We sell shelving and trolleys from a catalogue to small garment plants, and they keep asking for something that moves the shelves by itself. I want a driverless truck that slips under a shelf rack, picks it up and carries it off, sold together with its rack. The rack takes six of the plants' open cartons, each 350 x 235 x 228 mm, and up to 500 kg of goods, centred within 75 mm. The truck should travel at 1 m/s or more and lift the rack's feet at least 30 mm clear.

The plants are old. Aisles are 1.1 m wide, and the truck has to leave an aisle at a right angle without the rack touching either side. Expect ramps of 3 degrees, steps of 5 mm, uneven concrete and lint everywhere. Upper floors are weak, so keep truck and empty rack under 200 kg together. It finds its way by printed codes on the floor, and there's one under each rack, both read on the centre line. It has to last an 8-hour shift, driving about half of the time. Our charging dock is 48 V: two poles 50 mm apart with a pilot contact between them, 142 mm above the floor. People walk in these aisles, so it must satisfy ISO 3691-4. One person must be able to change the battery with the truck on its wheels.

We'll build about 300 a year and I'd like each to cost us no more than 11,000 euros. We're a sheet-metal and machining shop. No single tool may cost over 10,000 euros, and we have four fitters with benches and one hoist.

**Design reasoning**

**What the load and the aisle ask for**

Truck, rack and empty cartons are budgeted at 153 kg, so with 500 kg of goods about 653 kg rolls. A 3 degree ramp takes 653 x 9.81 x sin 3° = 335 N, and rolling resistance at 2% adds 128 N. Starting at 0.5 m/s² takes 326 N.

The truck needs about 650 mm of width for wheels, drives and frame. With 45 mm free on each side and legs of 30 mm tube, the rack becomes 800 mm square. Its rim measures 1,135 mm across the corners, so it can't turn in a 1.1 m aisle. The truck sweeps a circle of about 970 mm, so it can. The rack must therefore keep its heading while the truck turns beneath it.

**Turning under a rack that stands still**

Four steered and driven wheels would let the truck leave sideways without turning, but they need eight motors. Two driven wheels and a turntable need three, and the cost aim settles it. The turntable is a bought crossed-roller slewing ring with 162 teeth on its outside, turned by an 18-tooth pinion.

**Six wheels on an uneven floor**

Six wheels on a rigid frame leave a drive wheel hanging in the first hollow. Sprung drive wheels fail differently. A stop at 0.8 m/s² down the ramp needs 653 x 0.8 + 335 = 857 N. At a friction of 0.5 the springs must then press with 1.7 kN, more than the 1.3 kN budgeted for the truck without a rack, so they would lift it.

Instead the chassis rests on three pivots. On each side a rocker joins a drive wheel to a rear caster, and in front a beam joins two casters. Grip then grows with the load. The rocker's pivot is 120 mm behind the drive axle and 205 mm ahead of the trailing caster's contact, so the drive wheel gets 205/325 = 0.63 of the rocker's load. Together the drive wheels carry about 46% of the weight.

All three pivots share one cartridge: a turned aluminium sleeve, two sealed 6204 bearings and a flanged steel shaft. Heels on the arms land on the base plate at 3 degrees. The rockers are 12 mm S355. The beam is 30 mm, because its trailing casters twist it on a step: at 20 mm it would see an estimated 295 MPa at full speed, close to the limit of S355.

**Lifting with the middle left open**

Two code cameras look up and down on the centre line, which rules out a single central screw. A scissor lying at 10 degrees needs a push of 5.4/tan 10° = 31 kN. Four Tr20 x 4 screws stand round the centre instead, coupled by a 144-tooth ring gear on a hollow hub. Bronze nuts carry the platform, two ground posts in bronze bushes take the side load, and the screws lock themselves.

Lowered, the rubber pad is 315 mm high and passes 20 mm under the rack's rails at 335 mm. The 60 mm stroke then lifts the feet 40 mm. Deck and platform are both 6061, which saves mass and lets the gear centres and nut centres grow alike with heat.

**What each motor has to give**

- Wheels: 400 W, 1.27 N m, 20:1 and 0.9 efficiency give 23 N m. The ramp with rolling resistance needs (335 + 128) x 0.09/2 = 21 N m. Starting on the ramp needs 36 N m, within the 68 N m peak. The gearbox's own bearings take 3 kN, and a wheel puts about 1.5 kN on them, or 2.2 kN at worst with the goods off centre.
- Lift: goods, rack, platform and turntable weigh 5.4 kN. The same motor through 20:1 puts 22.9 N m on the screws, and at 0.35 screw efficiency that lifts 2π x 22.9 x 0.35/0.004 = 12.6 kN, rated at 12. Speed is 10 mm/s.
- Turntable: 200 W, 0.64 N m and 270:1 give about 155 N m, rated at 150. With a raised rack it is held to 70 N m and 9 degrees a second, so that a leg can't push hard.

All four motors have brakes and absolute encoders.

**A rack from one tube**

Thirty sawn lengths of 30 x 1.2 mm stainless tube are TIG welded. Four inner posts come down over the turntable's pad, so much of the load goes straight into it. A bearer under the tray takes a sixth of the goods: 817 N x 740/8 over a section modulus of 1,234 mm³ is 61 MPa. The side rails of a standing rack carry more and have still to be worked out.

**Touching and stopping**

A safety scanner in the nose guards the way ahead. From 1.2 m/s the truck needs about 1.1 m to stop. Each end also has a stainless band on a hollow switch edge that runs round both corners. It switches after 3 mm and gives 19 mm more. Docking at 0.08 m/s, braking takes 0.08²/(2 x 1.2) = 3 mm, and 35 ms of delay adds 3 mm; at 0.15 m/s it would be 9 and 5. Three stop buttons are sunk in cups, so that they end flush with the band.

**Shapes our shop can make**

Chassis, arms and frames are laser-cut plate and sheet, folded where they need a lip. The 30 mm beam is too thick for many lasers, so its blank is bought flame-cut, and its seat and holes are machined. Tabs locate the chassis's walls for welding. The chassis's lips are milled after welding, so the lift deck lies flat. Sheet of 2 mm is too thin to tap and gets self-clinching nuts. Seats that set gear centres are bored in one set-up.

An injection mould for a 650 mm nose would far exceed the tool limit. Nose and rear cover are vacuum formed in ABS on one shared tool and routed differently. Only small pieces, such as lenses and stop cups, get injection moulds.

We buy motors, gearboxes, casters, bearings, the slewing ring and most of the electrics. The pivots' bearings and the slewing ring are sealed and the computer has no fan, because of the lint.

**Cables**

Power runs from a 48 V, 24 Ah battery through fuse, isolator and contactor to four drives in the side bays. Wheel motors and the rising turntable motor have slack loops. Nothing electrical sits on the turning plate, so there is no slip ring. Each end shell has one plug and a loom long enough to hold the shell 300 mm out.

**Assembly and service**

The lift module is built on a bench. The nuts are levelled on their screws before the ring gear couples them, then the hoist lowers the module onto two dowels. Side panels hook on pins and come off once their top screws are out. The lift gears are greased through a nipple on the deck.

For a battery change the rear cover, rear bumper and charge block come off, and the 12 kg pack slides out astern. A hand button on a 3 m lead plugs into a socket in the rear cover and releases the wheel brakes from a standby battery, so a dead truck can be pushed. On the ramp 335 - 128 = 207 N pulls at it, and with a key switch left on it would roll away; the button works only while it is held.

**Check against the brief**

- Six cartons: met; they cover about 705 x 705 mm of an 800 mm tray.
- 500 kg within 75 mm: not yet met. The motors have the margin, but a rocker's pivot can see 3.5 kN, which puts about 6.1 kN on its outer bearing, near the static rating of 6.5. A step's shock adds to that, so a stronger bearing or a longer sleeve must be found. Rack and top plate are to be proof-loaded too.
- Speed: met, 1.2 m/s against 1. Foot clearance: met, 40 mm against 30.
- 1.1 m aisle: met, 970 mm swept with the rack held square.
- Ramp: starting met, 36 N m against a peak of 68. Steady climbing takes 21.4 of the rated 23 N m at the parts' 169 kg, on a guessed rolling resistance that must be measured. The hardest stop downhill needs a friction of about 0.36, to be tested on linty concrete.
- 5 mm step: partly missed. With the load 75 mm forward the truck can't climb it from rest and must roll at 0.15 m/s or more. When it stalls at a step it backs off for a 0.2 m run-up, which at 0.5 m/s² gives √(2 x 0.5 x 0.2) = 0.45 m/s. This run-up isn't in the model yet, and the buyer must agree to it. The beam then sees an estimated 295 x 20/30 = 197 MPa at full speed, to be tested; its welds' fatigue must be calculated.
- Uneven concrete and lint: to be tested. The arms follow the floor only within ±3 degrees, and the lift screws have no bellows.
- Codes: both cameras sit on the centre line; reading them through lint is to be tested.
- Mass: met; 153 kg is budgeted against 200, and the parts add up to an estimated 169.
- 8 hours: missed on one charge. The battery allows 48 x 24/8 = 144 W on average. Loaded cruising for half the time takes 154/2 = 77 W at the wheels, and the 24 V side up to 24 x 4 = 96 W. With a fifth lost, (77 + 96)/0.8 x 8/48 = 36 Ah, so 12 Ah are missing. After every two hours the truck therefore stands at the dock for 20 minutes, and the three stops bring 16 Ah if the dock gives 16 A, which must be checked. A pack aged to 80% lacks 17 Ah, so it needs longer stops or a larger pack; which one, the buyer has to be asked.
- Dock contacts: met, poles 50 mm apart with the pilot between, 142 mm up. Battery change: met, one person slides out 12 kg with the wheels on the floor.
- ISO 3691-4: side clearance missed, the rest to be tested. The shell is only 10 mm behind the band, so the band's extra travel protects a foot but not a shin. Where only the edge guards, the truck keeps to 0.08 m/s, and so turns at no more than 9 degrees a second, as its corners are 485 mm out: 3 mm of braking and 3 of delay, of the 7 left once the edge has switched. In an aisle the rack leaves (1,100 - 802)/2 = 149 mm a side where the standard asks for 500, so how people are kept clear must be settled with the buyer.
- Cost, and the limit on each tool: not costed; quotes are needed. Three main motions, the shared forming tool, one pivot cartridge and one rack tube serve it. 300 a year with four fitters: not shown, the assembly hours must be added up.

The lift has no hand drive, so a truck that dies with its rack raised keeps it raised. It needs a hand crank and a release for the lift's brake. A load much further back than rated tips the chassis onto the rockers' heels. Refusing such a rack is missed: strain gauges on the arms must check each rack's balance at the lift and refuse one beyond 75 mm, and their places, amplifier and leads have still to be worked out.

Not yet in the model:

- Holding up release: balance check, hand drive of the lift, stronger pivot bearing or longer sleeve, run-up at steps.

design.py (build123d, millimetres) builds the pieces and their assembly, and ends with product, the parts list, where each made piece names the folder of its shop programs. Its other words: bodies: what moves as one, the first standing still; joins: how the copies of a body hold; joints: a tree, each at 0 in the pose drawn; stops: copies that meet at the end of a range; couples: gears, screws, belts and cables; rolls: how it runs on the floor; cables: drawn only; order: each copy with the way it comes from, and how far; show: about six seconds of the product at work; along: threaded on before the wire is fixed; carries: the load of its use; yearly: how many are made in a year; spec: the ratings, loads, sizes and flows of such a product; drives: what moves each axis; tools: tool points with their payload. Part 1 of 4:

FILE: design.py
"""Under-ride lifting AGV with its shelf rack: x forward, y to the left, z up, origin between the drive wheels."""

import functools
import math

from build123d import *


# ---------------------------------------------------------------- skin
HALF_WIDTH, BODY_TOP = 325, 312
ARC_X = -46  # centre of the front's plan arcs; the rear is its mirror image
NOSE_R, NOSE_CORNER, NOSE_WALL, NOSE_EDGE_R = 512, 70, 3, 25
NOSE_X, NOSE_Z = 321, 101  # its rear and lower edges
LAND_SLOPE, HOOD_SLOPE, HOOD_X, HOOD_BLEND = 3, 18, 362, 150  # the top falls gently, then more steeply
LIGHT_ANGLE, LIGHT_Z, LIGHT_L, LIGHT_H = 25.5, 140, 148, 26
LENS_WALL, LENS_RIM, LENS_POST, LENS_PITCH, LENS_DRAFT = 2, 5, 17, 112, 2  # behind the nose
LED_BOARD = (124, 20, 1.6)
SCAN_SLOT, SCAN_Z, CHARGE_SLOT, WINDOW_Z = (230, 36), 163, (84, 36), 142
BUTTON_X, BUTTON_Y, BUTTON_HOLE = 400, 105, 22.3  # IEC 60947 22 mm panel hole
STOP_ANGLE, RELEASE_ANGLE, STOP_Z = 18, 9, 225  # two stop buttons and the brake release's socket in the rear cover
FRONT_STOP_ANGLE = 31  # a third stop button, at the nose's left corner
CUP_D, CUP_FLANGE, CUP_DEEP, CUP_WALL, CUP_DRAFT, CUP_PLAY = 62, 72, 17, 2, 3, 0.4  # sunk in a cup, a stop button ends flush with the band
ISOLATOR_Z, ISOLATOR_D, KNOB_D, KNOB_HOLE = 144, 40, 50, 56  # the isolator stands on the chassis, behind a hole in the rear cover
JUNCTION, JUNCTION_XY = (90, 30, 18), (412, 35)  # under each hood the leads of the shell's fittings meet at one plug
SONAR_ANGLE, SONAR_HOLE = 8, 18.3  # two ultrasonic sensors, whose lobes overlap straight behind
SKIRT_SCREW_Z, SKIRT_SCREW_ANGLES, SHELL_HOLE = 109, (-31, 31), 5  # wide holes let the ABS grow with heat
SKIRT_STANDOFF = (4, 8, 18, 9)  # between skirt and bumper rail: thread, across flats, length, tapped depth
LAND_SCREW_X, LAND_SCREW_YS = 331, (-200, 0, 200)
PANEL_END, PANEL_T, PANEL_FLANGE = 320, 1.5, 24
PANEL_SLOT, PANEL_SLOT_X, PANEL_SLOT_Z = (70, 8), 279, 145
PANEL_SCREW_Y, COVER_SCREW_XS = 308, (-280, -100, 100, 280)
PANEL_PIN_Y, PANEL_PIN_XS, PANEL_PIN_OUT, PANEL_GAP = 310, (-235, -105, 105, 235), 4, 1.5  # the lower flange hooks on pins
COVER_T, COVER_GAP = 1.5, 4  # the gap round the top plate is too narrow for a finger
BAND_R, BAND_HALF, BAND_T, BAND_Z, BAND_H = 522, 321, 1.2, 25, 75
BAND_END, BAND_ARC, BAND_FLAT = 316, 34, 3  # rolled arcs meet over a short flat
EDGE_Z, EDGE_H, EDGE_WALL, EDGE_FOOT = 42, 56, 2, 3  # the band floats on a hollow switch edge that runs round both corners
EDGE_SWITCH, EDGE_OVERTRAVEL, EDGE_CHAMBER_H = 3, 19, 40  # it switches after 3 and gives 19 more; then the band meets the base plate
EDGE_PLUG_D, EDGE_PLUG_ANGLE, EDGE_PLUG_Z = 7, -12, 120

# ---------------------------------------------------------------- rack and cartons
RACK, TUBE, TUBE_WALL, TUBE_R = 800, 30, 1.2, 2
FOOT_Z, FOOT_H, RAIL_Z, TRAY_Z, TRAY_H, TRAY_T = 25, 4, 360, 462, 128, 1.2  # heights as carried
TRAY = RACK + 2 * TRAY_T
CROSS_X, TIE_Y = 200, 170
BEARER_X = CROSS_X / 3  # behind the rim the tray lies on a frame with four bearers
CARTON, CARTON_LIP, CARTON_WALL, CARTON_TAPER, CARTON_YS = (235, 350, 228), 7, 3, 4.5, (-210, 145)

# ---------------------------------------------------------------- chassis
BASE_Z, BASE_T, BASE_HALF = 24, 6, 319
FLOOR_Z = BASE_Z + BASE_T
BASE_INSET = BAND_T + EDGE_SWITCH + EDGE_OVERTRAVEL  # its ends lie so far inside the band's outer face
BASE_WAIST, BASE_SLANT = 260, 60  # it is full width so far along, then runs in
HOOP_R, HOOP_T, HOOP_TOP, HOOP_END = NOSE_R - NOSE_WALL - SKIRT_STANDOFF[2], 3, 117, 332  # the bumper rails
HOOP_NOTCH_ARC, HOOP_NOTCH_Z = 7, 100  # they pass under scanner and charge block
HOOP_POST_W, HOOP_POST_T, HOOP_POST_ANGLES = 28, 6, (-27, 27)  # each is screwed to two posts, above the band
WALL_X, WALL_Y, WALL_T, WALL_LIP = 245, 160, 6, 25  # outer faces of the inner frame
FACE_STOCK = 1  # their tops are milled flat after welding
DOWEL, DOWEL_X = (8, 12), -160  # ISO 2338 pins; two locate the deck
DOWEL_HOLE, DOWEL_SLOT = 8.1, 10.1  # the deck has a hole for one and a slot for the other
TAB_L, TAB_DEEP, SIDE_TAB_X, CROSS_TAB_Y = 30, 5, 170, 90
WHEEL_NOTCH = (156, 238)  # length, inner edge
SHROUD_D, SHROUD_WALL, SHROUD_H, SHROUD_OPENING = 159, 2, 86, 58  # round the floor camera
SHEET_T = 2  # frames, trays and bulkheads
FRAME_END, FRAME_LEG, FRAME_BEAM_Z, FRAME_FOOT_Y, FRAME_LIP_Y = 300, (130, 200), 266, 280, 297
FOOT_SCREW_XS, FOOT_SCREW_Y = (-185, -145, 145, 185), 288
SHELF_Z, SHELF_HALF, SHELF_Y, SHELF_LIP = 200, 195, 232, 26  # the drive trays
SHELF_SCREW_XS, SHELF_SCREW_Z = (-180, -150, 150, 180), 216
BULK_X, BULK_Z, BULK_HALF, BULK_LIP = 298, 168, 306, (340, 280)  # lip: reach, half width
BULK_TAB_ZS, BULK_TAB_X, BULK_SCREW_XS, BULK_SCREW_Z = (268, 300), 260, (268, 284), 284
ARCH = (344, 238)  # over the battery: width, top
GUARD_HALF, GUARD_TOP, GUARD_KNEE, GUARD_FOOT, GUARD_YS, GUARD_T = 100, 194, 57, 24, (251, 296), 1.5
BRACKET, BRACKET_T, BRACKET_HOLE_Z = (24, 60, 90), 5, 78  # carries scanner or charge block
BRACKET_FOOT_HOLES, BRACKET_HOLES = [(-17, 18), (-17, -18)], (22, -22)
SCANNER_X, CHARGER_X = 395, 440

# ---------------------------------------------------------------- running gear
WHEEL_D, WHEEL_W, WHEEL_Y, TREAD_T = 180, 50, 270, 10
RIB_W, RIB_H, RIB_NOTCHES, NOTCH_D, NOTCH_DEEP = 16, 2.5, 12, 10, 2  # a notched rib keys the tread to the hub
WHEEL_PCD, WHEEL_PILOT, WHEEL_WEB, WHEEL_RIM, WHEEL_SEAT = 60, 40, 10, 7, 41  # seat: from the gearbox's face
# A rocker passes 0.63 of its load to the drive wheel. Further forward, the pivots would let the chassis tip back under its rated load.
PIVOT_X, PIVOT_Z, PIVOT_REACH, SWING = -120, 85, 70, 3
ARM_T, ARM_TOP, ARM_TAIL_H, ARM_BOLT_PCD, ARM_PILOT = 12, 148, 20, 40, 20  # rockers and beam
BEAM_T, BEAM_SINK_D = 30, 11  # the trailing casters twist the beam's necks, so it is thicker than a rocker and its screws are sunk
ARM_Y, BEAM_X = WALL_Y + PIVOT_REACH + ARM_T / 2, WALL_X + PIVOT_REACH + BEAM_T / 2
SLEEVE_PILOT, SLEEVE_FLANGE, SLEEVE_PCD, SLEEVE_D, SLEEVE_L, FLANGE_T = 54, 86, 72, 56, 60, 8
PIVOT_BEARING = (20, 47, 14, 28.6)  # 6204: bore, outside, width, over the inner ring
PIVOT_WASHER = (8.4, 28, 4)  # covers the face of the 6204's inner ring
FRONT_HEEL, REAR_HEEL, BEAM_HEEL, ARM_BELLY = (145, 170), (75, 95), (28, 46), 55  # heels: from the pivot
BEAM_TOP, BEAM_WAIST_Z, BEAM_BELLY = 168, 70, (16, 45)  # the beam is a tee, and its casters swivel under its arms
REAR_CASTER_X, REAR_CASTER_Y, FRONT_CASTER_X, FRONT_CASTER_Y = -300, 220, 333, 135  # swivel axes
REAR_CASTER, FRONT_CASTER = (75, 105, 148), (100, 130, 168)  # wheel, height, hole in the base plate; the front ones meet a step first
CASTER_TRAIL, CASTER_W, CASTER_PLATE, CASTER_HOLES, CASTER_PAD_T = 25, 62, (90, 70, 8), (70, 50), ARM_T
SNOUT_D, SNOUT_BOLTS = 80, 72  # the wheel gearbox's spigot and its square of M6 holes
WHEEL_INPUT, PLANET_INPUT = (70, -33), (60, -72)  # where a motor's flange lies on its gearbox
PLANET_PILOT, PLANET_PCD, PLANET_SHAFT, PLANET_SHAFT_ZS = 40, 52, 14, (5, 35)  # size 60 planetary output
SERVO, SERVO_PILOT, SERVO_PCD, SERVO_SHAFT, SERVO_SHAFT_L = 60, 50, 70, 14, 30  # 60 mm servo flange
SERVO_400_L, SERVO_200_L, SERVO_PLUG_R = 150, 120, 44  # with brake and encoder
KEY_W, KEY_SINK, KEY_RISE = 5, 3, 2.3  # DIN 6885 keyways for 5 x 5

# ---------------------------------------------------------------- lift and turntable
STROKE, LIFTED = 60, 45  # lowered, the pad is 20 below the rails of a standing rack
MODULE, BACKLASH, GEAR_W, GEAR_DROP = 2, 0.1, 12, 6  # drop: below the deck
RING_TEETH, SCREW_TEETH, LIFT_TEETH, SLEW_TEETH, TURN_TEETH = 144, 50, 25, 162, 18
WHEEL_RATIO, LIFT_RATIO, TURN_RATIO = 20, 10, 30  # gearboxes
DECK_Z, DECK_T, DECK_EAR = 148, 10, (150, 222)  # ear: length, outer edge
DECK_SCREW_XS, DECK_SCREW_Y, DECK_SCREW_INSET = (-220, -95, 95, 220), 80, 9
LIFT_SINK_D, LIFT_SINK, DECK_POCKET = 60.4, 5, (220, 70, 10)  # the lift gearbox is let into the deck, and the turn drive dips into it
SCREW_ANGLE, MOTOR_ANGLE, NIPPLE_ANGLE, POST_Y = 30, 30, 71, 190
LEAD_D, LEAD, LEAD_ROOT, LEAD_MINOR, LEAD_NUT_ROOT = 20, 4, 15.5, 16, 20.5  # Tr20 x 4, DIN 103: d, P, d3, D1, D4
SCREW_BEARING = (17, 35, 10, 22.8)  # 6003
THRUST, THRUST_Z = (20, 35, 10), 22  # 51104, and its seat above the deck's underside
COLLAR_D, COLLAR_Z, RELIEF_L = 30, 39, 7
HOUSING_PILOT, HOUSING_FLANGE, HOUSING_PCD, HOUSING_D, HOUSING_L = 44, 70, 58, 46, 28
GEAR_HUB_D, GEAR_L, KEY_L, PINION_HUB_D = 30, 20, 16, 26
LIFT_TEETH_Z, TURN_TEETH_Z = DECK_T - LIFT_SINK + GEAR_DROP, 16  # where a pinion's teeth begin, from its gearbox
GEAR_HOLE, GEAR_HOLE_PCD = 20, 60  # lightening holes
RING_BEARING = (80, 100, 10, 86)  # 6816
HUB_BORE, HUB_PILOT, HUB_PCD = 48, 56, 68
NUT_D, NUT_FLANGE, NUT_PCD, NUT_FLANGE_T, NUT_L, NUT_PILOT_L, NUT_THREAD_L, NUT_BORE = 32, 58, 46, 10, 70, 6, 38, 26
NUT_FLATS, NUT_HOLE = 48, 34  # a nut finds its own centre in the platform before it is screwed tight
POST_D, POST_L, POST_FLANGE, POST_PCD, BUSH_L = 20, 138, 50, 38, 80
PLATFORM_Z, PLATFORM_T, PLATFORM = 259, 12, (400, 264, 32)  # lowered; length, width, corner
SLEW_BORE, SLEW_PILOT, SLEW_RACE, SLEW_LAND, SLEW_PCDS = 208, 218, 260, 304, (234, 286)
SLEW_INNER_H, SLEW_GAP, SLEW_H = 24, 4, 31
PLATE_D, PLATE_T, PLATE_HOLE, PLATE_SINK, PAD_DS, PAD_T = 560, 10, 120, 18, (556, 320), 3  # lowered, it is flush with the cover
PANE_D, PANE_T, PANE_PLAY, HOIST_PCD = 132, 3, 0.4, 240  # window over the upward camera; four M8 threads for eye bolts
GEAR_GUARD_T, GEAR_GUARD_H = 2, 56  # hangs from the top plate's rim and never leaves the upper cover
HOME_X, HOME_LOBE, LIMIT_X, LIMIT_T, LIMIT_FOOT_HOLES = -225, 26, 40, 2, [(19, 8), (19, -8)]
HOME_CLEAR, FLAG_HEAD, FLAG_NUT = 14, 5.3, 6.8  # the home sensor is this far under the plate; its flag is an M8 bolt on a nut
PROBE_HOLE = 12.5  # for the M12 sensors
LIMIT_GAP, LIMIT_EARLY, LIMIT_SET = 1.5, 1, 4  # the sensors are set in slots to switch just before each end of the stroke
LIMIT_LAG = 3  # they switch when the guide bush's lower edge is this far above their axis
LIMIT_ZS = [PLATFORM_Z - BUSH_L + lift - LIMIT_LAG for lift in (LIMIT_EARLY, STROKE - LIMIT_EARLY)]
CAMERA_SCREWS, CAMERA_PLUG_HOLE, CAMERA_PLATE_T = [(15, 0), (-15, 0)], 16, 3
HAT, HAT_FOOT, HAT_SCREW = (70, 50, 50), 22, 47  # bracket of the upward camera

# ---------------------------------------------------------------- electrics
BATTERY, BATTERY_X = (165, 290, 175), -332
BATTERY_FEET, BATTERY_FOOT_X = (40, 314), -46  # its four screws and all its plugs lie under the rear cover
DRIVE, DRIVE_X, DRIVE_Y = (130, 66, 34), 95, 275
COMPUTER, CONTROLLER, SOUNDER, ANTENNA, IMU = (170, 96, 42), (90, 68, 80), (46, 46, 24), (44, 16, 8), (40, 26, 14)
FUSE, CONTACTOR, CONVERTER, FUSE_BLOCK = (84, 26, 28), (48, 48, 50), (96, 40, 30), (96, 46, 28)
LOGIC_FUSE, PRECHARGE, CHARGE_RELAY, RELEASE = (44, 20, 24), (36, 36, 30), (60, 36, 36), (70, 44, 40)
RELEASE_XY = (95, 115)
EAR = 6  # a unit's two screws stand this far beyond its case
IO_BOARD, IO_HOLES, STANDOFF_L = (120, 90, 1.6), (110, 80), 10
BOARD_STANDOFF, STANDOFF_STUD = (3, 5.5, STANDOFF_L, 6), 6
LARGE_GROMMET, SMALL_GROMMET = (40, 32), (20, 15)  # hole, bore

# ================================================================ shared sketches and places
LOW = (Align.CENTER, Align.CENTER, Align.MIN)
HIGH = (Align.CENTER, Align.CENTER, Align.MAX)
CLEAR = {3: 3.4, 4: 4.5, 5: 5.5, 6: 6.6, 8: 9}  # ISO 273 clearance holes
PITCH = {3: 0.5, 4: 0.7, 5: 0.8, 6: 1, 8: 1.25}
CLINCH_HOLE, CLINCH_BODY, CLINCH_SHANK = {3: 4.2, 4: 5.4}, {3: (6.35, 1.5), 4: (7.9, 2)}, 1.38  # self-clinching nuts, type S, shank code 2
LEAD_IN = 0.5  # the chamfer at the mouth of a seat
FLIP = Rot(180, 0, 0)
ENDS = (Rot(0, 0, 0), Rot(0, 0, 180))  # front and rear, or left and right


def polar(radius, angle):
    return radius * math.cos(math.radians(angle)), radius * math.sin(math.radians(angle))


def ring_of(diameter, count, start=0):
    return [polar(diameter / 2, start + 360 * k / count) for k in range(count)]


def corners(length, width):
    return [(i * length / 2, j * width / 2) for i in (1, -1) for j in (1, -1)]


def frame(origin, z_dir, x_dir):
    return Plane(origin, x_dir=x_dir, z_dir=z_dir).location


def on_arc(radius, angle, z):
    """A place on the front's plan arc, with its z pointing outward and its x level."""
    return Pos(ARC_X, 0, z) * Rot(0, 0, angle) * frame((radius, 0, 0), (1, 0, 0), (0, 1, 0))


def half_section(*points):
    """The half section of a turned piece from corners (diameter, z) or (diameter, z, chamfer)."""
    spots, outline = [Vector(p[0] / 2, p[1]) for p in points], []
    for k, (point, spot) in enumerate(zip(points, spots)):
        neighbours = (spots[k - 1], spots[(k + 1) % len(spots)])
        outline += [spot + (n - spot).normalized() * point[2] for n in neighbours] if len(point) > 2 else [spot]
    with BuildSketch(Plane.XZ) as section:
        with BuildLine():
            Polyline(*outline, close=True)
        make_face()
    return section.sketch


def bent_section(plane, points, thickness, radius):
    """Sheet along a line of corners, its thickness to the left; radius is the inner bend radius."""
    spots = [Vector(p) for p in points]
    lefts = [Vector(a.Y - b.Y, b.X - a.X).normalized() for a, b in zip(spots, spots[1:])]
    mitres = [lefts[0], *((a + b) / (1 + a.dot(b)) for a, b in zip(lefts, lefts[1:])), lefts[-1]]
    backs = [s + m * thickness for s, m in zip(spots, mitres)]
    with BuildSketch(plane) as section:
        with BuildLine():
            Polyline(*spots, *backs[::-1], close=True)
        make_face()
        for k in range(1, len(spots) - 1):
            outer, inner = (spots[k], backs[k]) if lefts[k - 1].cross(lefts[k]).Z > 0 else (backs[k], spots[k])
            fillet(section.vertices().sort_by_distance(outer)[0], radius + thickness)
            fillet(section.vertices().sort_by_distance(inner)[0], radius)
    return section.sketch


def body_plan(radius, half_width, corner):
    """The body seen from above: two arcs and two flats, with round corners."""
    x = ARC_X + math.sqrt(radius ** 2 - half_width ** 2)
    with BuildSketch() as plan:
        with BuildLine():
            for end in (1, -1):
                ThreePointArc((end * x, -half_width), (end * (ARC_X + radius), 0), (end * x, half_width))
                Line((-x, end * half_width), (x, end * half_width))
        make_face()
        fillet(plan.vertices(), corner)
    return plan.sketch


def hoop_corner(inset):
    """The corner radius of a hoop that lies so far inside the band's outer face."""
    cos, sin = polar(1, BAND_ARC)
    return (BAND_HALF - BAND_R * sin - BAND_FLAT * cos) / (1 - sin) - inset


def hoop_section(outside, thickness, end, z):
    """A hoop in plan, so far inside the band's outer face: front arc, two corners and two legs."""
    with BuildSketch(Plane.XY.offset(z)) as section:
        for inset, mode in ((outside, Mode.ADD), (outside + thickness, Mode.SUBTRACT)):
            with BuildLine():
                front = ThreePointArc(*(Vector(ARC_X, 0) + polar(BAND_R - inset, a) for a in (-BAND_ARC, 0, BAND_ARC)))
                flat = PolarLine(front @ 1, BAND_FLAT, 90 + BAND_ARC)
                turn = JernArc(flat @ 1, flat % 1, hoop_corner(inset), 90 - BAND_ARC)
                leg = Line(turn @ 1, (end, BAND_HALF - inset))
                mirror([flat, turn, leg], Plane.XZ)
                Line(leg @ 1, (end, inset - BAND_HALF))
            make_face(mode=mode)
    return section.sketch


def gear_outline(teeth):
    """Involute spur teeth of 20 degrees, the first one centred on x."""
    pitch = MODULE * teeth / 2
    base, root, tip = pitch * math.cos(math.radians(20)), pitch - 1.25 * MODULE, pitch + MODULE

    def involute(radius):
        pressure = math.acos(min(base / radius, 1))
        return math.tan(pressure) - pressure

    def half_angle(radius):
        return math.degrees((math.pi * MODULE / 2 - BACKLASH) / (2 * pitch) + involute(pitch) - involute(radius))

    foot, step = max(base, root + 0.3 * MODULE), 360 / teeth
    flank = [(r, half_angle(r)) for r in (foot, (foot + tip) / 2, tip)]
    heel = flank[0][1] + math.degrees(0.2 * MODULE / root)
    edges = []
    for k in range(teeth):
        rising, falling = ([polar(r, k * step + side * a) for r, a in flank] for side in (-1, 1))
        start, end, following = (polar(root, k * step + a) for a in (-heel, heel, step - heel))
        edges += [Edge.make_line(start, rising[0]), Edge.make_three_point_arc(*rising), Edge.make_line(rising[2], falling[2]),
                  Edge.make_three_point_arc(*falling[::-1]), Edge.make_line(falling[0], end), Edge.make_line(end, following)]
    return Face(Wire(edges))


def keyed_bore(diameter):
    with BuildSketch() as bore:
        Circle(diameter / 2)
        Rectangle(diameter / 2 + KEY_RISE, KEY_W, align=(Align.MIN, Align.CENTER))
    return bore.sketch


def mouths(builder, plane, *diameters):
    """The edges of a piece's seats of these diameters that lie in a plane."""
    return [edge for edge in builder.edges().filter_by(GeomType.CIRCLE)
            if abs(plane.to_local_coords(edge.arc_center).Z) < 0.01 and any(abs(2 * edge.radius - d) < 0.01 for d in diameters)]


def at_each(place, points, z=0):
    return [place * Pos(x, y, z) for x, y in points]


def lifted_by(places, z, flip=False):
    return [place * Pos(0, 0, z) * (FLIP if flip else Location()) for place in places]


# ---------------------------------------------------------------- where the units stand
PIVOTS = [frame((PIVOT_X, side * WALL_Y, PIVOT_Z), (0, side, 0), (-1, 0, 0)) for side in (1, -1)]
PIVOTS.append(frame((WALL_X, 0, PIVOT_Z), (1, 0, 0), (0, 1, 0)))
AXLES = [frame((0, side * (WALL_Y + PIVOT_REACH), WHEEL_D / 2), (0, side, 0), (1, 0, 0)) for side in (1, -1)]
CASTER_XYS = [(x, side * y) for x, y in ((REAR_CASTER_X, REAR_CASTER_Y), (FRONT_CASTER_X, FRONT_CASTER_Y)) for side in (1, -1)]
CASTER_SIZES = (REAR_CASTER, REAR_CASTER, FRONT_CASTER, FRONT_CASTER)
CASTERS = [Pos(x, y, height) for (x, y), (_, height, _) in zip(CASTER_XYS, CASTER_SIZES)]
CASTER_PLATES = [place * Rot(0, 0, turn) for place, turn in zip(CASTERS, (90, 90, 0, 0))]

DECK_TOP, PLATFORM_AT = DECK_Z + DECK_T, PLATFORM_Z + LIFTED
SLEW_Z = PLATFORM_AT + PLATFORM_T
PLATE_Z = SLEW_Z + SLEW_H
SCREW_BEARINGS = (SCREW_ANGLE, 180 - SCREW_ANGLE, 180 + SCREW_ANGLE, -SCREW_ANGLE)
SCREW_XYS = [polar(MODULE * (RING_TEETH + SCREW_TEETH) / 2, a) for a in SCREW_BEARINGS]
POST_XYS = [(0, POST_Y), (0, -POST_Y)]
HOUSINGS = [Pos(x, y, DECK_Z) for x, y in SCREW_XYS]
SPINDLES = [place * Rot(0, 0, a + 180 + 180 / SCREW_TEETH) for place, a in zip(HOUSINGS, SCREW_BEARINGS)]  # a gap faces the ring gear
LIFT_X, TURN_X = -MODULE * (RING_TEETH + LIFT_TEETH) / 2, MODULE * (SLEW_TEETH + TURN_TEETH) / 2
LIFT_BOX = Pos(LIFT_X, 0, DECK_TOP - LIFT_SINK) * Rot(0, 0, MOTOR_ANGLE) * FLIP
TURN_BOX = Pos(TURN_X, 0, PLATFORM_AT) * Rot(0, 0, 180 + MOTOR_ANGLE)
LIFT_SHAFT = Pos(LIFT_X, 0, DECK_TOP - LIFT_SINK) * Rot(0, 0, 180 / LIFT_TEETH) * FLIP
TURN_SHAFT = Pos(TURN_X, 0, PLATFORM_AT) * Rot(0, 0, 180 / TURN_TEETH)
MOTORS = [box * frame((x, 0, z), (-1, 0, 0), (0, side, 0)) for box, (x, z), side in
          ((AXLES[0], WHEEL_INPUT, -1), (AXLES[1], WHEEL_INPUT, 1), (LIFT_BOX, PLANET_INPUT, -1), (TURN_BOX, PLANET_INPUT, 1))]
LIP_Y = WALL_Y + WALL_LIP - DECK_SCREW_INSET
DECK_DOWELS = [(DOWEL_X, side * LIP_Y) for side in (1, -1)]
DECK_SCREWS = [(x, side * LIP_Y) for side in (1, -1) for x in DECK_SCREW_XS]
DECK_SCREWS += [(WALL_X + WALL_LIP - DECK_SCREW_INSET, side * DECK_SCREW_Y) for side in (1, -1)]
NIPPLE_AT = Pos(*polar(MODULE * (RING_TEETH + 2) / 2, NIPPLE_ANGLE), DECK_TOP)  # its grease falls on the ring gear's teeth
POCKET_AT = Pos(TURN_X, 0, DECK_TOP) * Rot(0, 0, 180 + MOTOR_ANGLE) * Pos((DECK_POCKET[0] - DECK_POCKET[1]) / 2, 0)
HAT_AT = Pos(0, 0, DECK_TOP) * Rot(0, 0, MOTOR_ANGLE + 90)
CAMERA_PLATE_Z = DECK_Z - GEAR_DROP - GEAR_W
CAMERAS = [Pos(0, 0, CAMERA_PLATE_Z - CAMERA_PLATE_T) * FLIP, HAT_AT * Pos(0, 0, HAT[2])]
LIMIT_AT = Pos(LIMIT_X, POST_Y, DECK_TOP)
LIMITS = [frame((LIMIT_X, POST_Y, z), (-1, 0, 0), (0, 1, 0)) for z in LIMIT_ZS]

BRACKETS = [end * Pos(x, 0, FLOOR_Z) for end, x in zip(ENDS, (SCANNER_X, CHARGER_X))]
BATTERY_AT = Pos(BATTERY_X, 0, FLOOR_Z)
BATTERY_SCREWS = [(BATTERY_FOOT_X + x, y) for x, y in corners(*BATTERY_FEET)]
GUARD_SCREWS = [(side * (GUARD_HALF + GUARD_FOOT - 9), y) for side in (1, -1) for y in (GUARD_YS[0] + 10, GUARD_YS[1] - 10)]
SHELF_DRIVES = [Pos(x, DRIVE_Y, SHELF_Z + SHEET_T) for x in (DRIVE_X, -DRIVE_X)]
DRIVES = [end * place for end in ENDS for place in SHELF_DRIVES]  # left wheel, lift, turntable, right wheel
IMU_AT, RELEASE_AT = (Pos(x, y, DECK_TOP) * Rot(0, 0, 90) for x, y in ((WALL_X, 0), RELEASE_XY))
PANEL_PINS = [(x, side * PANEL_PIN_Y) for side in (1, -1) for x in PANEL_PIN_XS]


def on_bulkhead(y, z, turn=0):
    return frame((BULK_X, y, z), (1, 0, 0), (0, 1, 0)) * Rot(0, 0, turn)


def ears(size):
    return [(side * (size[0] / 2 + EAR), 0) for side in (1, -1)]


COMPUTER_AT, CONTROLLER_AT, SOUNDER_AT, IO_AT = on_bulkhead(105, 250), on_bulkhead(-45, 240, 90), on_bulkhead(240, 264, 90), on_bulkhead(-165, 240)
ANTENNAS = [on_bulkhead(side * 286, 264, 90) for side in (1, -1)]
FRONT_UNITS = [(COMPUTER_AT, COMPUTER), (CONTROLLER_AT, CONTROLLER), (SOUNDER_AT, SOUNDER), *((a, ANTENNA) for a in ANTENNAS)]
FRONT_GROMMETS = [on_bulkhead(side * 260, 200) for side in (1, -1)]
CAMERA_GROMMET = on_bulkhead(55, 185)
REAR_UNITS = [(on_bulkhead(200, 236, 90), FUSE), (on_bulkhead(-215, 255, 90), CONTACTOR), (on_bulkhead(245, 236, 90), CONVERTER),
              (on_bulkhead(0, 270), FUSE_BLOCK), (on_bulkhead(-262, 262, 90), LOGIC_FUSE), (on_bulkhead(-163, 272, 90), PRECHARGE),
              (on_bulkhead(-222, 192), CHARGE_RELAY)]
REAR_GROMMETS, SIDE_GROMMETS = ([on_bulkhead(side * y, z) for side in (1, -1)] for y, z in ((115, 270), (285, 195)))
FUSE_AT, CONTACTOR_AT, CONVERTER_AT, FUSE_BLOCK_AT, LOGIC_FUSE_AT, PRECHARGE_AT, CHARGE_RELAY_AT = (ENDS[1] * place for place, size in REAR_UNITS)

PANEL_TOP, PANEL_BOTTOM = BODY_TOP - COVER_T, BASE_Z - PANEL_GAP - PANEL_T
HOOD_Z = BODY_TOP - (HOOD_X - NOSE_X) * math.tan(math.radians(LAND_SLOPE))


def on_top(x, y, depth=0):
    """A place on the nose's top, or depth below it, with its z pointing outward."""
    slope = LAND_SLOPE if x < HOOD_X else HOOD_SLOPE
    return Pos(x, y, HOOD_Z - (x - HOOD_X) * math.tan(math.radians(slope))) * Rot(0, slope, 0) * Pos(0, 0, -depth)


SKIRT_SCREWS = [on_arc(NOSE_R, a, SKIRT_SCREW_Z) for a in SKIRT_SCREW_ANGLES]
SKIRT_STANDOFFS = lifted_by(SKIRT_SCREWS, HOOP_R - NOSE_R)
LAND_SCREWS = [on_top(LAND_SCREW_X, y) for y in LAND_SCREW_YS]


# ================================================================ chassis
def make_base_plate():
    tapped = {
        4: [(x, side * y) for x, y in GUARD_SCREWS for side in (1, -1)],
        5: [(x, side * FOOT_SCREW_Y) for x in FOOT_SCREW_XS for side in (1, -1)]
           + [(end * (at + x), y) for end, at in ((1, SCANNER_X), (-1, CHARGER_X)) for x, y in BRACKET_FOOT_HOLES],
        6: [(BATTERY_X + x, y) for x, y in BATTERY_SCREWS]}
    with BuildPart() as plate:
        with BuildSketch(Plane.XY.offset(BASE_Z)):
            add(body_plan(BAND_R - BASE_INSET, BAND_HALF - BASE_INSET, hoop_corner(BASE_INSET)))
            side = [(BASE_WAIST + BASE_SLANT, BAND_HALF - BASE_INSET), (BASE_WAIST, BASE_HALF)]
            side += [(-x, y) for x, y in side[::-1]]
            Polygon(*side, *[(-x, -y) for x, y in side], align=None)
            Circle(SHROUD_D / 2 - SHROUD_WALL, mode=Mode.SUBTRACT)
            for centre, (*_, hole) in zip(CASTER_XYS, CASTER_SIZES):
                with Locations(centre):
                    Circle(hole / 2, mode=Mode.SUBTRACT)
            with GridLocations(0, 2 * BASE_HALF, 1, 2):
                RectangleRounded(WHEEL_NOTCH[0], 2 * (BASE_HALF - WHEEL_NOTCH[1]), 10, mode=Mode.SUBTRACT)
            with GridLocations(2 * SIDE_TAB_X, 2 * WALL_Y - WALL_T, 2, 2):
                Rectangle(TAB_L + 0.4, WALL_T + 0.4, mode=Mode.SUBTRACT)
            with GridLocations(2 * WALL_X - WALL_T, 2 * CROSS_TAB_Y, 2, 2):
                Rectangle(WALL_T + 0.4, TAB_L + 0.4, mode=Mode.SUBTRACT)
            with Locations(*PANEL_PINS):
                Circle(DOWEL[0] / 2, mode=Mode.SUBTRACT)
            for size, points in tapped.items():
                with Locations(*points):
                    Circle(size / 2, mode=Mode.SUBTRACT)
        extrude(amount=BASE_T)
    return plate.part


def make_camera_shroud():
    with BuildPart() as shroud:
        Cylinder(SHROUD_D / 2, SHROUD_H, align=LOW)
        Hole(SHROUD_D / 2 - SHROUD_WALL)
    return shroud.part


def make_shroud_lid():
    """Closes the gear room round the floor camera."""
    with BuildPart() as lid:
        with BuildSketch():
            Circle(SHROUD_D / 2)
            RectangleRounded(SHROUD_OPENING, SHROUD_OPENING, 8, mode=Mode.SUBTRACT)
        extrude(amount=SHROUD_WALL)
    return lid.part


def pivot_seat():
    """The holes in a chassis plate for one pivot cartridge."""
    with BuildSketch() as seat:
        Circle(SLEEVE_PILOT / 2)
        with PolarLocations(SLEEVE_PCD / 2, 4, 45):
            Circle(3)
    return seat.sketch


LIP_Z = DECK_Z + FACE_STOCK - WALL_T  # the underside of the bent lips


def side_blank():
    """The left side plate as it is welded in."""
    with BuildPart() as blank:
        extrude(bent_section(Plane.YZ, [(WALL_Y, FLOOR_Z), (WALL_Y, LIP_Z), (WALL_Y + WALL_LIP, LIP_Z)], WALL_T, WALL_T), WALL_X, both=True)
        with Locations(*[(x, WALL_Y - WALL_T / 2, FLOOR_Z) for x in (SIDE_TAB_X, -SIDE_TAB_X)]):
            Box(TAB_L, WALL_T, TAB_DEEP, align=HIGH)
        extrude(PIVOTS[0] * pivot_seat(), -WALL_T, mode=Mode.SUBTRACT)
    return blank.part


def side_plate():
    with BuildPart() as plate:
        add(side_blank())
        split(bisect_by=Plane.XY.offset(DECK_Z), keep=Keep.BOTTOM)
        chamfer(mouths(plate, Plane(PIVOTS[0]), SLEEVE_PILOT), LEAD_IN)
        with Locations(*[(x, LIP_Y, DECK_Z) for x in DECK_SCREW_XS]):
            Hole(3, WALL_T)
        with Locations((DOWEL_X, LIP_Y, DECK_Z)):
            Hole(DOWEL[0] / 2, WALL_T)
    return plate.part


def make_left_side_plate():
    return side_plate()


def make_right_side_plate():
    return mirror(side_plate(), Plane.XZ)


def front_cross_blank():
    with BuildPart() as blank:
        section = [(WALL_X, FLOOR_Z), (WALL_X, LIP_Z), (WALL_X + WALL_LIP, LIP_Z)]
        extrude(bent_section(Plane.XZ, section, WALL_T, WALL_T), WALL_Y - WALL_T, both=True)
        with Locations(*[(WALL_X - WALL_T / 2, y, FLOOR_Z) for y in (CROSS_TAB_Y, -CROSS_TAB_Y)]):
            Box(WALL_T, TAB_L, TAB_DEEP, align=HIGH)
        extrude(PIVOTS[2] * pivot_seat(), -WALL_T, mode=Mode.SUBTRACT)
    return blank.part


def make_front_cross_plate():
    with BuildPart() as plate:
        add(front_cross_blank())
        split(bisect_by=Plane.XY.offset(DECK_Z), keep=Keep.BOTTOM)
        chamfer(mouths(plate, Plane(PIVOTS[2]), SLEEVE_PILOT), LEAD_IN)
        with Locations(*[(x, y, DECK_Z) for x, y in DECK_SCREWS[-2:]]):
            Hole(3, WALL_T)
    return plate.part


def rear_cross_plate(top):
    with BuildPart() as plate:
        with BuildSketch(Plane.YZ.offset(-WALL_X)):
            with Locations((0, FLOOR_Z)):
                Rectangle(2 * (WALL_Y - WALL_T), top - FLOOR_Z, align=(Align.CENTER, Align.MIN))
                with GridLocations(2 * CROSS_TAB_Y, 0, 2, 1):
                    Rectangle(TAB_L, 2 * TAB_DEEP)
        extrude(amount=WALL_T)
    return plate.part


def make_rear_cross_plate():
    return rear_cross_plate(DECK_Z)


RAIL_SCREWS = [on_arc(HOOP_R, a, SKIRT_SCREW_Z) for a in HOOP_POST_ANGLES]


def make_bumper_rail():
    with BuildPart() as rail:
        extrude(hoop_section(BAND_R - HOOP_R, HOOP_T, HOOP_END, FLOOR_Z), HOOP_TOP - FLOOR_Z, dir=(0, 0, 1))
        with BuildSketch(Pos(ARC_X, 0, HOOP_NOTCH_Z)):
            Polygon((0, 0), polar(BAND_R, -HOOP_NOTCH_ARC), polar(BAND_R, HOOP_NOTCH_ARC), align=None)
        extrude(amount=HOOP_TOP - HOOP_NOTCH_Z, mode=Mode.SUBTRACT)
        for diameter, places in ((CLEAR[6], RAIL_SCREWS), (SKIRT_STANDOFF[0], SKIRT_STANDOFFS)):
            with Locations(*places):
                Cylinder(diameter / 2, 4 * HOOP_T, mode=Mode.SUBTRACT)
    return rail.part


HOOP_POST_R = math.sqrt((HOOP_R - HOOP_T) ** 2 - (HOOP_POST_W / 2) ** 2)
*HOOP_POSTS, ISOLATOR_POST = (end * on_arc(HOOP_POST_R, a, 0) for end in ENDS for a in HOOP_POST_ANGLES)


def post_outline(top):
    with BuildSketch() as outline:
        with Locations((0, FLOOR_Z)):
            Rectangle(HOOP_POST_W, top - FLOOR_Z, align=(Align.CENTER, Align.MIN))
        with Locations((0, SKIRT_SCREW_Z)):
            Circle(3, mode=Mode.SUBTRACT)
    return outline.sketch


def make_bumper_post():
    with BuildPart() as post:
        extrude(post_outline(HOOP_TOP), -HOOP_POST_T)
    return post.part


def make_isolator_post():
    """The right rear bumper post runs on up and carries the isolator."""
    with BuildPart() as post:
        with BuildSketch():
            add(post_outline(ISOLATOR_Z))
            with Locations((0, ISOLATOR_Z)):
                Circle(ISOLATOR_D / 2)
                Circle(BUTTON_HOLE / 2, mode=Mode.SUBTRACT)
        extrude(amount=-HOOP_POST_T)
    return post.part


def unit_nuts(units):
    return [nut for place, size in units for nut in at_each(place, ears(size), -SHEET_T)]


SHELF_SCREWS = [frame((x, BASE_HALF, SHELF_SCREW_Z), (0, 1, 0), (1, 0, 0)) for x in SHELF_SCREW_XS]
FRAME_SCREWS = [frame((end * x, BASE_HALF, BULK_SCREW_Z), (0, 1, 0), (1, 0, 0)) for end in (1, -1) for x in BULK_SCREW_XS]
# Sheet is too thin to tap: a self-clinching nut sits behind it at every screw.
FRAME_NUTS = [Pos(x, PANEL_SCREW_Y, PANEL_TOP - PANEL_T - SHEET_T) for x in COVER_SCREW_XS]
TRAY_NUTS = lifted_by(SHELF_SCREWS, -2 * SHEET_T) + unit_nuts((place, DRIVE) for place in SHELF_DRIVES)
BULK_NUTS = lifted_by([*FRAME_SCREWS[:2], *(ENDS[1] * s for s in FRAME_SCREWS[2:])], -2 * SHEET_T) + lifted_by(LAND_SCREWS, -NOSE_WALL - SHEET_T)
FRONT_NUTS, REAR_NUTS = BULK_NUTS + unit_nuts(FRONT_UNITS), BULK_NUTS + unit_nuts(REAR_UNITS)
STANDOFF_NUTS = at_each(IO_AT, corners(*IO_HOLES), -SHEET_T)


def make_side_frame():
    top, (inner, outer) = PANEL_TOP - PANEL_T, FRAME_LEG
    with BuildPart() as side:
        section = [(FRAME_FOOT_Y, FLOOR_Z), (BASE_HALF, FLOOR_Z), (BASE_HALF, top), (FRAME_LIP_Y, top)]
        extrude(bent_section(Plane.YZ, section, SHEET_T, SHEET_T), FRAME_END, both=True)
        with BuildSketch(Plane.XZ):
            RectangleRounded(2 * inner, 2 * FRAME_BEAM_Z, 15)
            with GridLocations(2 * FRAME_END, 0, 2, 1):
                RectangleRounded(2 * (FRAME_END - outer), 2 * FRAME_BEAM_Z, 15)
        extrude(amount=-HALF_WIDTH, mode=Mode.SUBTRACT)
        with Locations(*[(x, FOOT_SCREW_Y, FLOOR_Z + SHEET_T) for x in FOOT_SCREW_XS]):
            Hole(CLEAR[5] / 2, SHEET_T)
        with Locations(*FRAME_NUTS):
            Cylinder(CLINCH_HOLE[4] / 2, 3 * SHEET_T, mode=Mode.SUBTRACT)
        with Locations(*SHELF_SCREWS, *FRAME_SCREWS):
            Hole(CLEAR[4] / 2, SHEET_T)
    return side.part


def make_drive_tray():
    wall = BASE_HALF - SHEET_T
    with BuildPart() as tray:
        section = [(SHELF_Y, SHELF_Z), (wall, SHELF_Z), (wall, SHELF_Z + SHELF_LIP)]
        extrude(bent_section(Plane.YZ, section, SHEET_T, SHEET_T), SHELF_HALF, both=True)
        with Locations(*TRAY_NUTS):
            Cylinder(CLINCH_HOLE[4] / 2, 3 * SHEET_T, mode=Mode.SUBTRACT)
    return tray.part


@functools.cache
def bulkhead():
    """A cross wall with a lip that carries the nose or rear cover, and a tab for each side frame."""
    back, wall, (low, high) = BULK_X - SHEET_T, BASE_HALF - SHEET_T, BULK_TAB_ZS
    knee, tip = (on_top(x, 0, NOSE_WALL + SHEET_T).position for x in (BULK_X, BULK_LIP[0]))
    knee_z = knee.Z + (knee.X - BULK_X) * math.tan(math.radians(LAND_SLOPE))
    with BuildPart() as wall_piece:
        extrude(bent_section(Plane.XZ, [(BULK_X, BULK_Z), (BULK_X, knee_z), (tip.X, tip.Z)], SHEET_T, SHEET_T), BULK_LIP[1], both=True)
        with Locations((back, 0, BULK_Z)):
            Box(SHEET_T, 2 * BULK_HALF, high - BULK_Z, align=(Align.MIN, Align.CENTER, Align.MIN))
        section = [(BULK_TAB_X, -wall), (BULK_X, -wall), (BULK_X, wall), (BULK_TAB_X, wall)]
        extrude(bent_section(Plane.XY.offset(low), section, SHEET_T, SHEET_T), high - low, dir=(0, 0, 1))
    return wall_piece.part


def make_front_bulkhead():
    with BuildPart() as wall:
        add(bulkhead())
        for size, nuts in ((4, FRONT_NUTS), (3, STANDOFF_NUTS)):
            with Locations(*nuts):
                Cylinder(CLINCH_HOLE[size] / 2, 3 * SHEET_T, mode=Mode.SUBTRACT)
        with Locations(*FRONT_GROMMETS):
            Hole(LARGE_GROMMET[0] / 2, SHEET_T)
        with Locations(CAMERA_GROMMET):
            Hole(SMALL_GROMMET[0] / 2, SHEET_T)
    return wall.part


def make_rear_bulkhead():
    with BuildPart() as wall:
        add(bulkhead())
        with BuildSketch(on_bulkhead(0, BULK_Z)):
            RectangleRounded(ARCH[0], 2 * (ARCH[1] - BULK_Z), 15)
        extrude(amount=-SHEET_T, mode=Mode.SUBTRACT)
        with Locations(*REAR_NUTS):
            Cylinder(CLINCH_HOLE[4] / 2, 3 * SHEET_T, mode=Mode.SUBTRACT)
        with Locations(*REAR_GROMMETS):
            Hole(LARGE_GROMMET[0] / 2, SHEET_T)
        with Locations(*SIDE_GROMMETS):
            Hole(SMALL_GROMMET[0] / 2, SHEET_T)
    return wall.part


def make_wheel_guard():
    side = [(GUARD_HALF + GUARD_FOOT, FLOOR_Z), (GUARD_HALF, FLOOR_Z), (GUARD_HALF, GUARD_TOP - GUARD_KNEE), (GUARD_HALF - GUARD_KNEE, GUARD_TOP)]
    with BuildPart() as guard:
        section = [(-x, z) for x, z in side] + side[::-1]
        extrude(bent_section(Plane.XZ.offset(-GUARD_YS[0]), section, GUARD_T, GUARD_T), GUARD_YS[1] - GUARD_YS[0], dir=(0, 1, 0))
        with Locations(*[(x, y, FLOOR_Z + GUARD_T) for x, y in GUARD_SCREWS]):
            Hole(CLEAR[4] / 2, GUARD_T)
    return guard.part


BRACKET_SCREWS = [frame((-BRACKET_T, y, BRACKET_HOLE_Z), (-1, 0, 0), (0, 1, 0)) for y in BRACKET_HOLES]


def make_end_bracket():
    foot, width, height = BRACKET
    with BuildPart() as bracket:
        extrude(bent_section(Plane.XZ, [(-foot, 0), (0, 0), (0, height)], BRACKET_T, BRACKET_T), width / 2, both=True)
        with Locations(*[(x, y, BRACKET_T) for x, y in BRACKET_FOOT_HOLES]):
            Hole(CLEAR[5] / 2, BRACKET_T)
        with Locations(*BRACKET_SCREWS):
            Hole(CLEAR[4] / 2, BRACKET_T)
    return bracket.part


# ================================================================ pivots, rockers, beam and wheels
SPIGOT_PLAY, RUNNING_PLAY, SEAT_PRESS = 0.04, 0.1, 0.015
CLAMP_GAP = 0.3  # a shaft ends short of what its end screw clamps
INNER_BEARING_Z, OUTER_BEARING_Z = -WALL_T, SLEEVE_L - PIVOT_BEARING[2]


def make_pivot_sleeve():
    outside, width = PIVOT_BEARING[1] - SEAT_PRESS, PIVOT_BEARING[2]
    pilot, shoulder = SLEEVE_PILOT - SPIGOT_PLAY, PIVOT_BEARING[1] - 6
    with BuildPart() as sleeve:
        revolve(half_section(
            (outside, INNER_BEARING_Z, 0.5), (pilot, INNER_BEARING_Z, 0.5), (pilot, 0), (SLEEVE_FLANGE, 0, 0.5), (SLEEVE_FLANGE, FLANGE_T, 0.5),
            (SLEEVE_D, FLANGE_T), (SLEEVE_D, SLEEVE_L, 0.5), (outside, SLEEVE_L, 0.5), (outside, OUTER_BEARING_Z), (shoulder, OUTER_BEARING_Z),
            (shoulder, INNER_BEARING_Z + width), (outside, INNER_BEARING_Z + width)), Axis.Z)
        with PolarLocations(SLEEVE_PCD / 2, 4, 45):
            Hole(CLEAR[6] / 2, FLANGE_T)
    return sleeve.part


END_THREAD = (8, 21)  # size and drilled depth in a shaft's end


def end_hole(z, way):
    """Corners of a tapped hole on the axis, drilled from the end face at z."""
    size, depth = END_THREAD
    return [(0, z + way * (depth + 0.15 * size)), (size - PITCH[size], z + way * depth),
            (size - PITCH[size], z + way * (depth - 3)), (size, z + way * (depth - 3)), (size, z, 0.5)]


def make_pivot_shaft():
    journal, end, pilot = PIVOT_BEARING[0], INNER_BEARING_Z + CLAMP_GAP, ARM_PILOT - SPIGOT_PLAY
    flange_z, tip = PIVOT_REACH - FLANGE_T, PIVOT_REACH + ARM_T - 2
    with BuildPart() as shaft:
        revolve(half_section(
            *end_hole(end, 1), (journal, end, 1), (journal, SLEEVE_L), (26, SLEEVE_L), (26, flange_z), (SLEEVE_PILOT, flange_z, 0.5),
            (SLEEVE_PILOT, PIVOT_REACH, 0.5), (pilot, PIVOT_REACH), (pilot, tip, 1), (0, tip)), Axis.Z)
        with Locations((0, 0, PIVOT_REACH)):
            with PolarLocations(ARM_BOLT_PCD / 2, 4, 45):
                Hole(3, FLANGE_T)
    return shaft.part


def spacer(bore, outside, low, high):
    with BuildPart() as ring:
        revolve(half_section((bore, low, 0.3), (outside, low, 0.3), (outside, high, 0.3), (bore, high, 0.3)), Axis.Z)
    return ring.part


def make_pivot_spacer():
    return spacer(PIVOT_BEARING[0] + 0.5, 26, INNER_BEARING_Z + PIVOT_BEARING[2], OUTER_BEARING_Z)


def heel(pivot, reaches, side):
    """The corners of a face that lands flat on the base plate at the end of the swing."""
    cos, sin = polar(1, SWING)
    return [(pivot + side * reach, PIVOT_Z + (reach * sin - PIVOT_Z + FLOOR_Z) / cos) for reach in reaches]


def arm_seat():
    """The holes in a rocker or beam for the pivot shaft."""
    with BuildSketch() as seat:
        Circle(ARM_PILOT / 2)
        with PolarLocations(ARM_BOLT_PCD / 2, 4, 45):
            Circle(CLEAR[6] / 2)
    return seat.sketch


PAD_TOP, FRONT_PAD_TOP = (height + CASTER_PAD_T for _, height, _ in (REAR_CASTER, FRONT_CASTER))

def make_rocker():
    tail, knee = REAR_CASTER_X - 40, REAR_CASTER_X + 50
    front, rear = heel(PIVOT_X, FRONT_HEEL, 1), heel(PIVOT_X, REAR_HEEL[::-1], -1)
    with BuildPart() as rocker:
        with BuildSketch() as outline:
            Polygon(*front, (front[1][0], ARM_TOP), (knee, ARM_TOP), (tail, PAD_TOP + ARM_TAIL_H), (tail, PAD_TOP), (knee, PAD_TOP),
                    *rear, (PIVOT_X - 10, ARM_BELLY), (-80, ARM_BELLY), (-50, 42), (15, 42), align=None)
            fillet([v for v in outline.vertices() if v.Y != PAD_TOP], 8)
            with Locations((0, WHEEL_D / 2)):
                Circle(SNOUT_D / 2, mode=Mode.SUBTRACT)
                with GridLocations(SNOUT_BOLTS, SNOUT_BOLTS, 2, 2):
                    Circle(CLEAR[6] / 2, mode=Mode.SUBTRACT)
            with Locations((PIVOT_X, PIVOT_Z)):
                add(arm_seat(), mode=Mode.SUBTRACT)
        extrude(amount=ARM_T / 2, both=True)
        for side in (1, -1):  # one piece serves left and right
            chamfer(mouths(rocker, Plane.XY.offset(side * ARM_T / 2), ARM_PILOT, SNOUT_D), LEAD_IN)
    return rocker.part


def make_caster_beam():
    tail, knee = FRONT_CASTER_Y + 40, FRONT_CASTER_Y - 45
    side = [BEAM_BELLY, *heel(0, BEAM_HEEL, 1), (BEAM_HEEL[1], BEAM_WAIST_Z), (knee, FRONT_PAD_TOP), (tail, FRONT_PAD_TOP),
            (tail, FRONT_PAD_TOP + ARM_TAIL_H), (knee, BEAM_TOP)]
    with BuildPart() as beam:
        with BuildSketch() as outline:
            Polygon(*side, *[(-y, z) for y, z in side[::-1]], align=None)
            fillet([v for v in outline.vertices() if (abs(v.X), v.Y) != (tail, FRONT_PAD_TOP)], 6)
            with Locations((0, PIVOT_Z)):
                add(arm_seat(), mode=Mode.SUBTRACT)
        extrude(amount=BEAM_T / 2, both=True)
        with Locations((0, PIVOT_Z, BEAM_T / 2)):
            with PolarLocations(ARM_BOLT_PCD / 2, 4, 45):
                Hole(BEAM_SINK_D / 2, BEAM_T - ARM_T)
        chamfer(mouths(beam, Plane.XY.offset(-BEAM_T / 2), ARM_PILOT), LEAD_IN)
    return beam.part


def make_caster_pad():
    length, width = CASTER_PLATE[:2]
    with BuildPart() as pad:
        with BuildSketch():
            RectangleRounded(length + 4, width + 4, 8)
            with GridLocations(*CASTER_HOLES, 2, 2):
                Circle(CLEAR[8] / 2, mode=Mode.SUBTRACT)
        extrude(amount=CASTER_PAD_T)
    return pad.part


HUB_D = WHEEL_D - 2 * TREAD_T
WHEEL_OUT = WHEEL_Y - WALL_Y - PIVOT_REACH  # the wheel's middle plane, from the gearbox's face
WEB_Z = WHEEL_SEAT - WHEEL_OUT
RIB_D = HUB_D + 2 * RIB_H
NOTCH_XYS = ring_of(RIB_D - 2 * NOTCH_DEEP + NOTCH_D, RIB_NOTCHES, 180 / RIB_NOTCHES)


def make_wheel_hub():
    half, rim = WHEEL_W / 2, HUB_D - 2 * WHEEL_RIM
    with BuildPart() as hub:
        revolve(half_section(
            (WHEEL_PILOT, WEB_Z, 0.5), (rim, WEB_Z, 3), (rim, -half, 1), (HUB_D, -half), (HUB_D, -RIB_W / 2), (RIB_D, -RIB_W / 2, 0.5),
            (RIB_D, RIB_W / 2, 0.5), (HUB_D, RIB_W / 2), (HUB_D, half), (rim, half, 1), (rim, WEB_Z + WHEEL_WEB, 3),
            (WHEEL_PILOT, WEB_Z + WHEEL_WEB, 0.5)), Axis.Z)
        with Locations(*NOTCH_XYS):
            Cylinder(NOTCH_D / 2, WHEEL_W, mode=Mode.SUBTRACT)
        with PolarLocations(WHEEL_PCD / 2, 6, 30):
            Hole(CLEAR[8] / 2, half)
    return hub.part


def make_wheel_tread():
    half = WHEEL_W / 2
    with BuildPart() as tread:
        with BuildSketch(Plane.XZ) as section:  # slightly crowned, which also draws it from the mould
            with BuildLine():
                crown = ThreePointArc((WHEEL_D / 2 - 0.8, -half), (WHEEL_D / 2, 0), (WHEEL_D / 2 - 0.8, half))
                Polyline(crown @ 1, (HUB_D / 2, half), (HUB_D / 2, -half), crown @ 0)
            make_face()
            fillet(section.vertices().group_by(Axis.X)[-1], 3)
        revolve(axis=Axis.Z)
        add(make_wheel_hub(), mode=Mode.SUBTRACT)
    return tread.part


# ================================================================ lift
def deck_seats():
    """The deck's bored seats: centre and diameter."""
    return [((0, 0), HUB_PILOT), ((LIFT_X, 0), PLANET_PILOT), *((p, HOUSING_PILOT) for p in SCREW_XYS), *((p, POST_D) for p in POST_XYS)]


def make_lift_deck():
    half = WALL_Y + WALL_LIP
    with BuildPart() as deck:
        with BuildSketch(Plane.XY.offset(DECK_Z)) as plan:
            with Locations((WALL_LIP / 2, 0)):
                Rectangle(2 * WALL_X + WALL_LIP, 2 * half)
            Rectangle(DECK_EAR[0], 2 * DECK_EAR[1])
            fillet(plan.vertices(), 12)
            for centre, diameter in deck_seats():
                with Locations(centre):
                    Circle(diameter / 2, mode=Mode.SUBTRACT)
            with Locations(DECK_DOWELS[0]):
                Circle(DOWEL_HOLE / 2, mode=Mode.SUBTRACT)
            with Locations(DECK_DOWELS[1]):
                SlotOverall(DOWEL_SLOT, DOWEL_HOLE, rotation=90, mode=Mode.SUBTRACT)
            with Locations(*DECK_SCREWS):
                Circle(CLEAR[6] / 2, mode=Mode.SUBTRACT)
            with Locations((LIFT_X, 0)):
                with PolarLocations(PLANET_PCD / 2, 4, 45 + MOTOR_ANGLE):
                    Circle(CLEAR[5] / 2, mode=Mode.SUBTRACT)
            for centres, circle in ((SCREW_XYS, HOUSING_PCD), (POST_XYS, POST_PCD)):
                with Locations(*centres):
                    with PolarLocations(circle / 2, 4, 45):
                        Circle(2.5, mode=Mode.SUBTRACT)
            with PolarLocations(HUB_PCD / 2, 4):
                Circle(2.5, mode=Mode.SUBTRACT)
        extrude(amount=DECK_T)
        with Locations(*at_each(HAT_AT, [(HAT_SCREW, 0), (-HAT_SCREW, 0)]), *at_each(LIMIT_AT, LIMIT_FOOT_HOLES), *at_each(IMU_AT, ears(IMU)),
                       *at_each(RELEASE_AT, ears(RELEASE))):
            Hole(2, DECK_T)
        with Locations(NIPPLE_AT):
            Hole(3, DECK_T)
        with Locations((LIFT_X, 0, DECK_TOP)):
            Hole(LIFT_SINK_D / 2, LIFT_SINK)
        with BuildSketch(POCKET_AT):
            RectangleRounded(*DECK_POCKET)
        extrude(amount=-LIFT_SINK, mode=Mode.SUBTRACT)
        chamfer(deck.edges(Select.LAST).group_by(Axis.Z)[-1], LEAD_IN)
        for z, seats in ((DECK_TOP, (HOUSING_PILOT, POST_D)), (DECK_TOP - LIFT_SINK, [PLANET_PILOT]), (DECK_Z, [HUB_PILOT])):
            chamfer(mouths(deck, Plane.XY.offset(z), *seats), LEAD_IN)
    return deck.part


def make_screw_housing():
    seat, width = SCREW_BEARING[1] - SEAT_PRESS, SCREW_BEARING[2]
    pilot, top = HOUSING_PILOT - SPIGOT_PLAY, DECK_T + FLANGE_T
    with BuildPart() as housing:
        revolve(half_section(
            (seat, 0, 0.5), (pilot, 0, 0.5), (pilot, DECK_T), (HOUSING_FLANGE, DECK_T, 0.5), (HOUSING_FLANGE, top, 0.5), (HOUSING_D, top),
            (HOUSING_D, HOUSING_L, 0.5), (THRUST[1] + 1, HOUSING_L, 0.5), (THRUST[1] + 1, THRUST_Z), (26, THRUST_Z), (26, width + 2),
            (31, width + 2), (31, width), (seat, width)), Axis.Z)
        with PolarLocations(HOUSING_PCD / 2, 4, 45):
            Hole(CLEAR[5] / 2, top)
    return housing.part


STOP_GAP = 2  # the hard stops lie this far beyond the stroke
SCREW_TOP = PLATFORM_Z - NUT_L + NUT_THREAD_L + STROKE + STOP_GAP - DECK_Z
SCREW_END = -GEAR_DROP - GEAR_L + CLAMP_GAP
KEY_Z = -GEAR_DROP - GEAR_L / 2 + 0.5


def make_lift_screw():
    journal, collar_z, thread_z = SCREW_BEARING[0], THRUST_Z + THRUST[2], COLLAR_Z + RELIEF_L
    with BuildPart() as screw:
        revolve(half_section(
            *end_hole(SCREW_END, 1), (journal, SCREW_END, 0.5), (journal, SCREW_BEARING[2]), (THRUST[0], SCREW_BEARING[2], 0.3),
            (THRUST[0], collar_z), (COLLAR_D, collar_z, 0.5), (COLLAR_D, COLLAR_Z, 0.5), (LEAD_ROOT, COLLAR_Z), (LEAD_ROOT, thread_z),
            (LEAD_D, thread_z), (LEAD_D, SCREW_TOP, 2), *end_hole(SCREW_TOP, -1)[::-1]), Axis.Z)
        with BuildSketch(Plane.YZ.offset(journal / 2 - KEY_SINK)):
            with Locations((0, KEY_Z)):
                SlotOverall(KEY_L, KEY_W, rotation=90)
        extrude(amount=KEY_W, mode=Mode.SUBTRACT)
    return screw.part


def make_gear_spacer():
    return spacer(SCREW_BEARING[0] + 0.2, 22, -GEAR_DROP, 0)
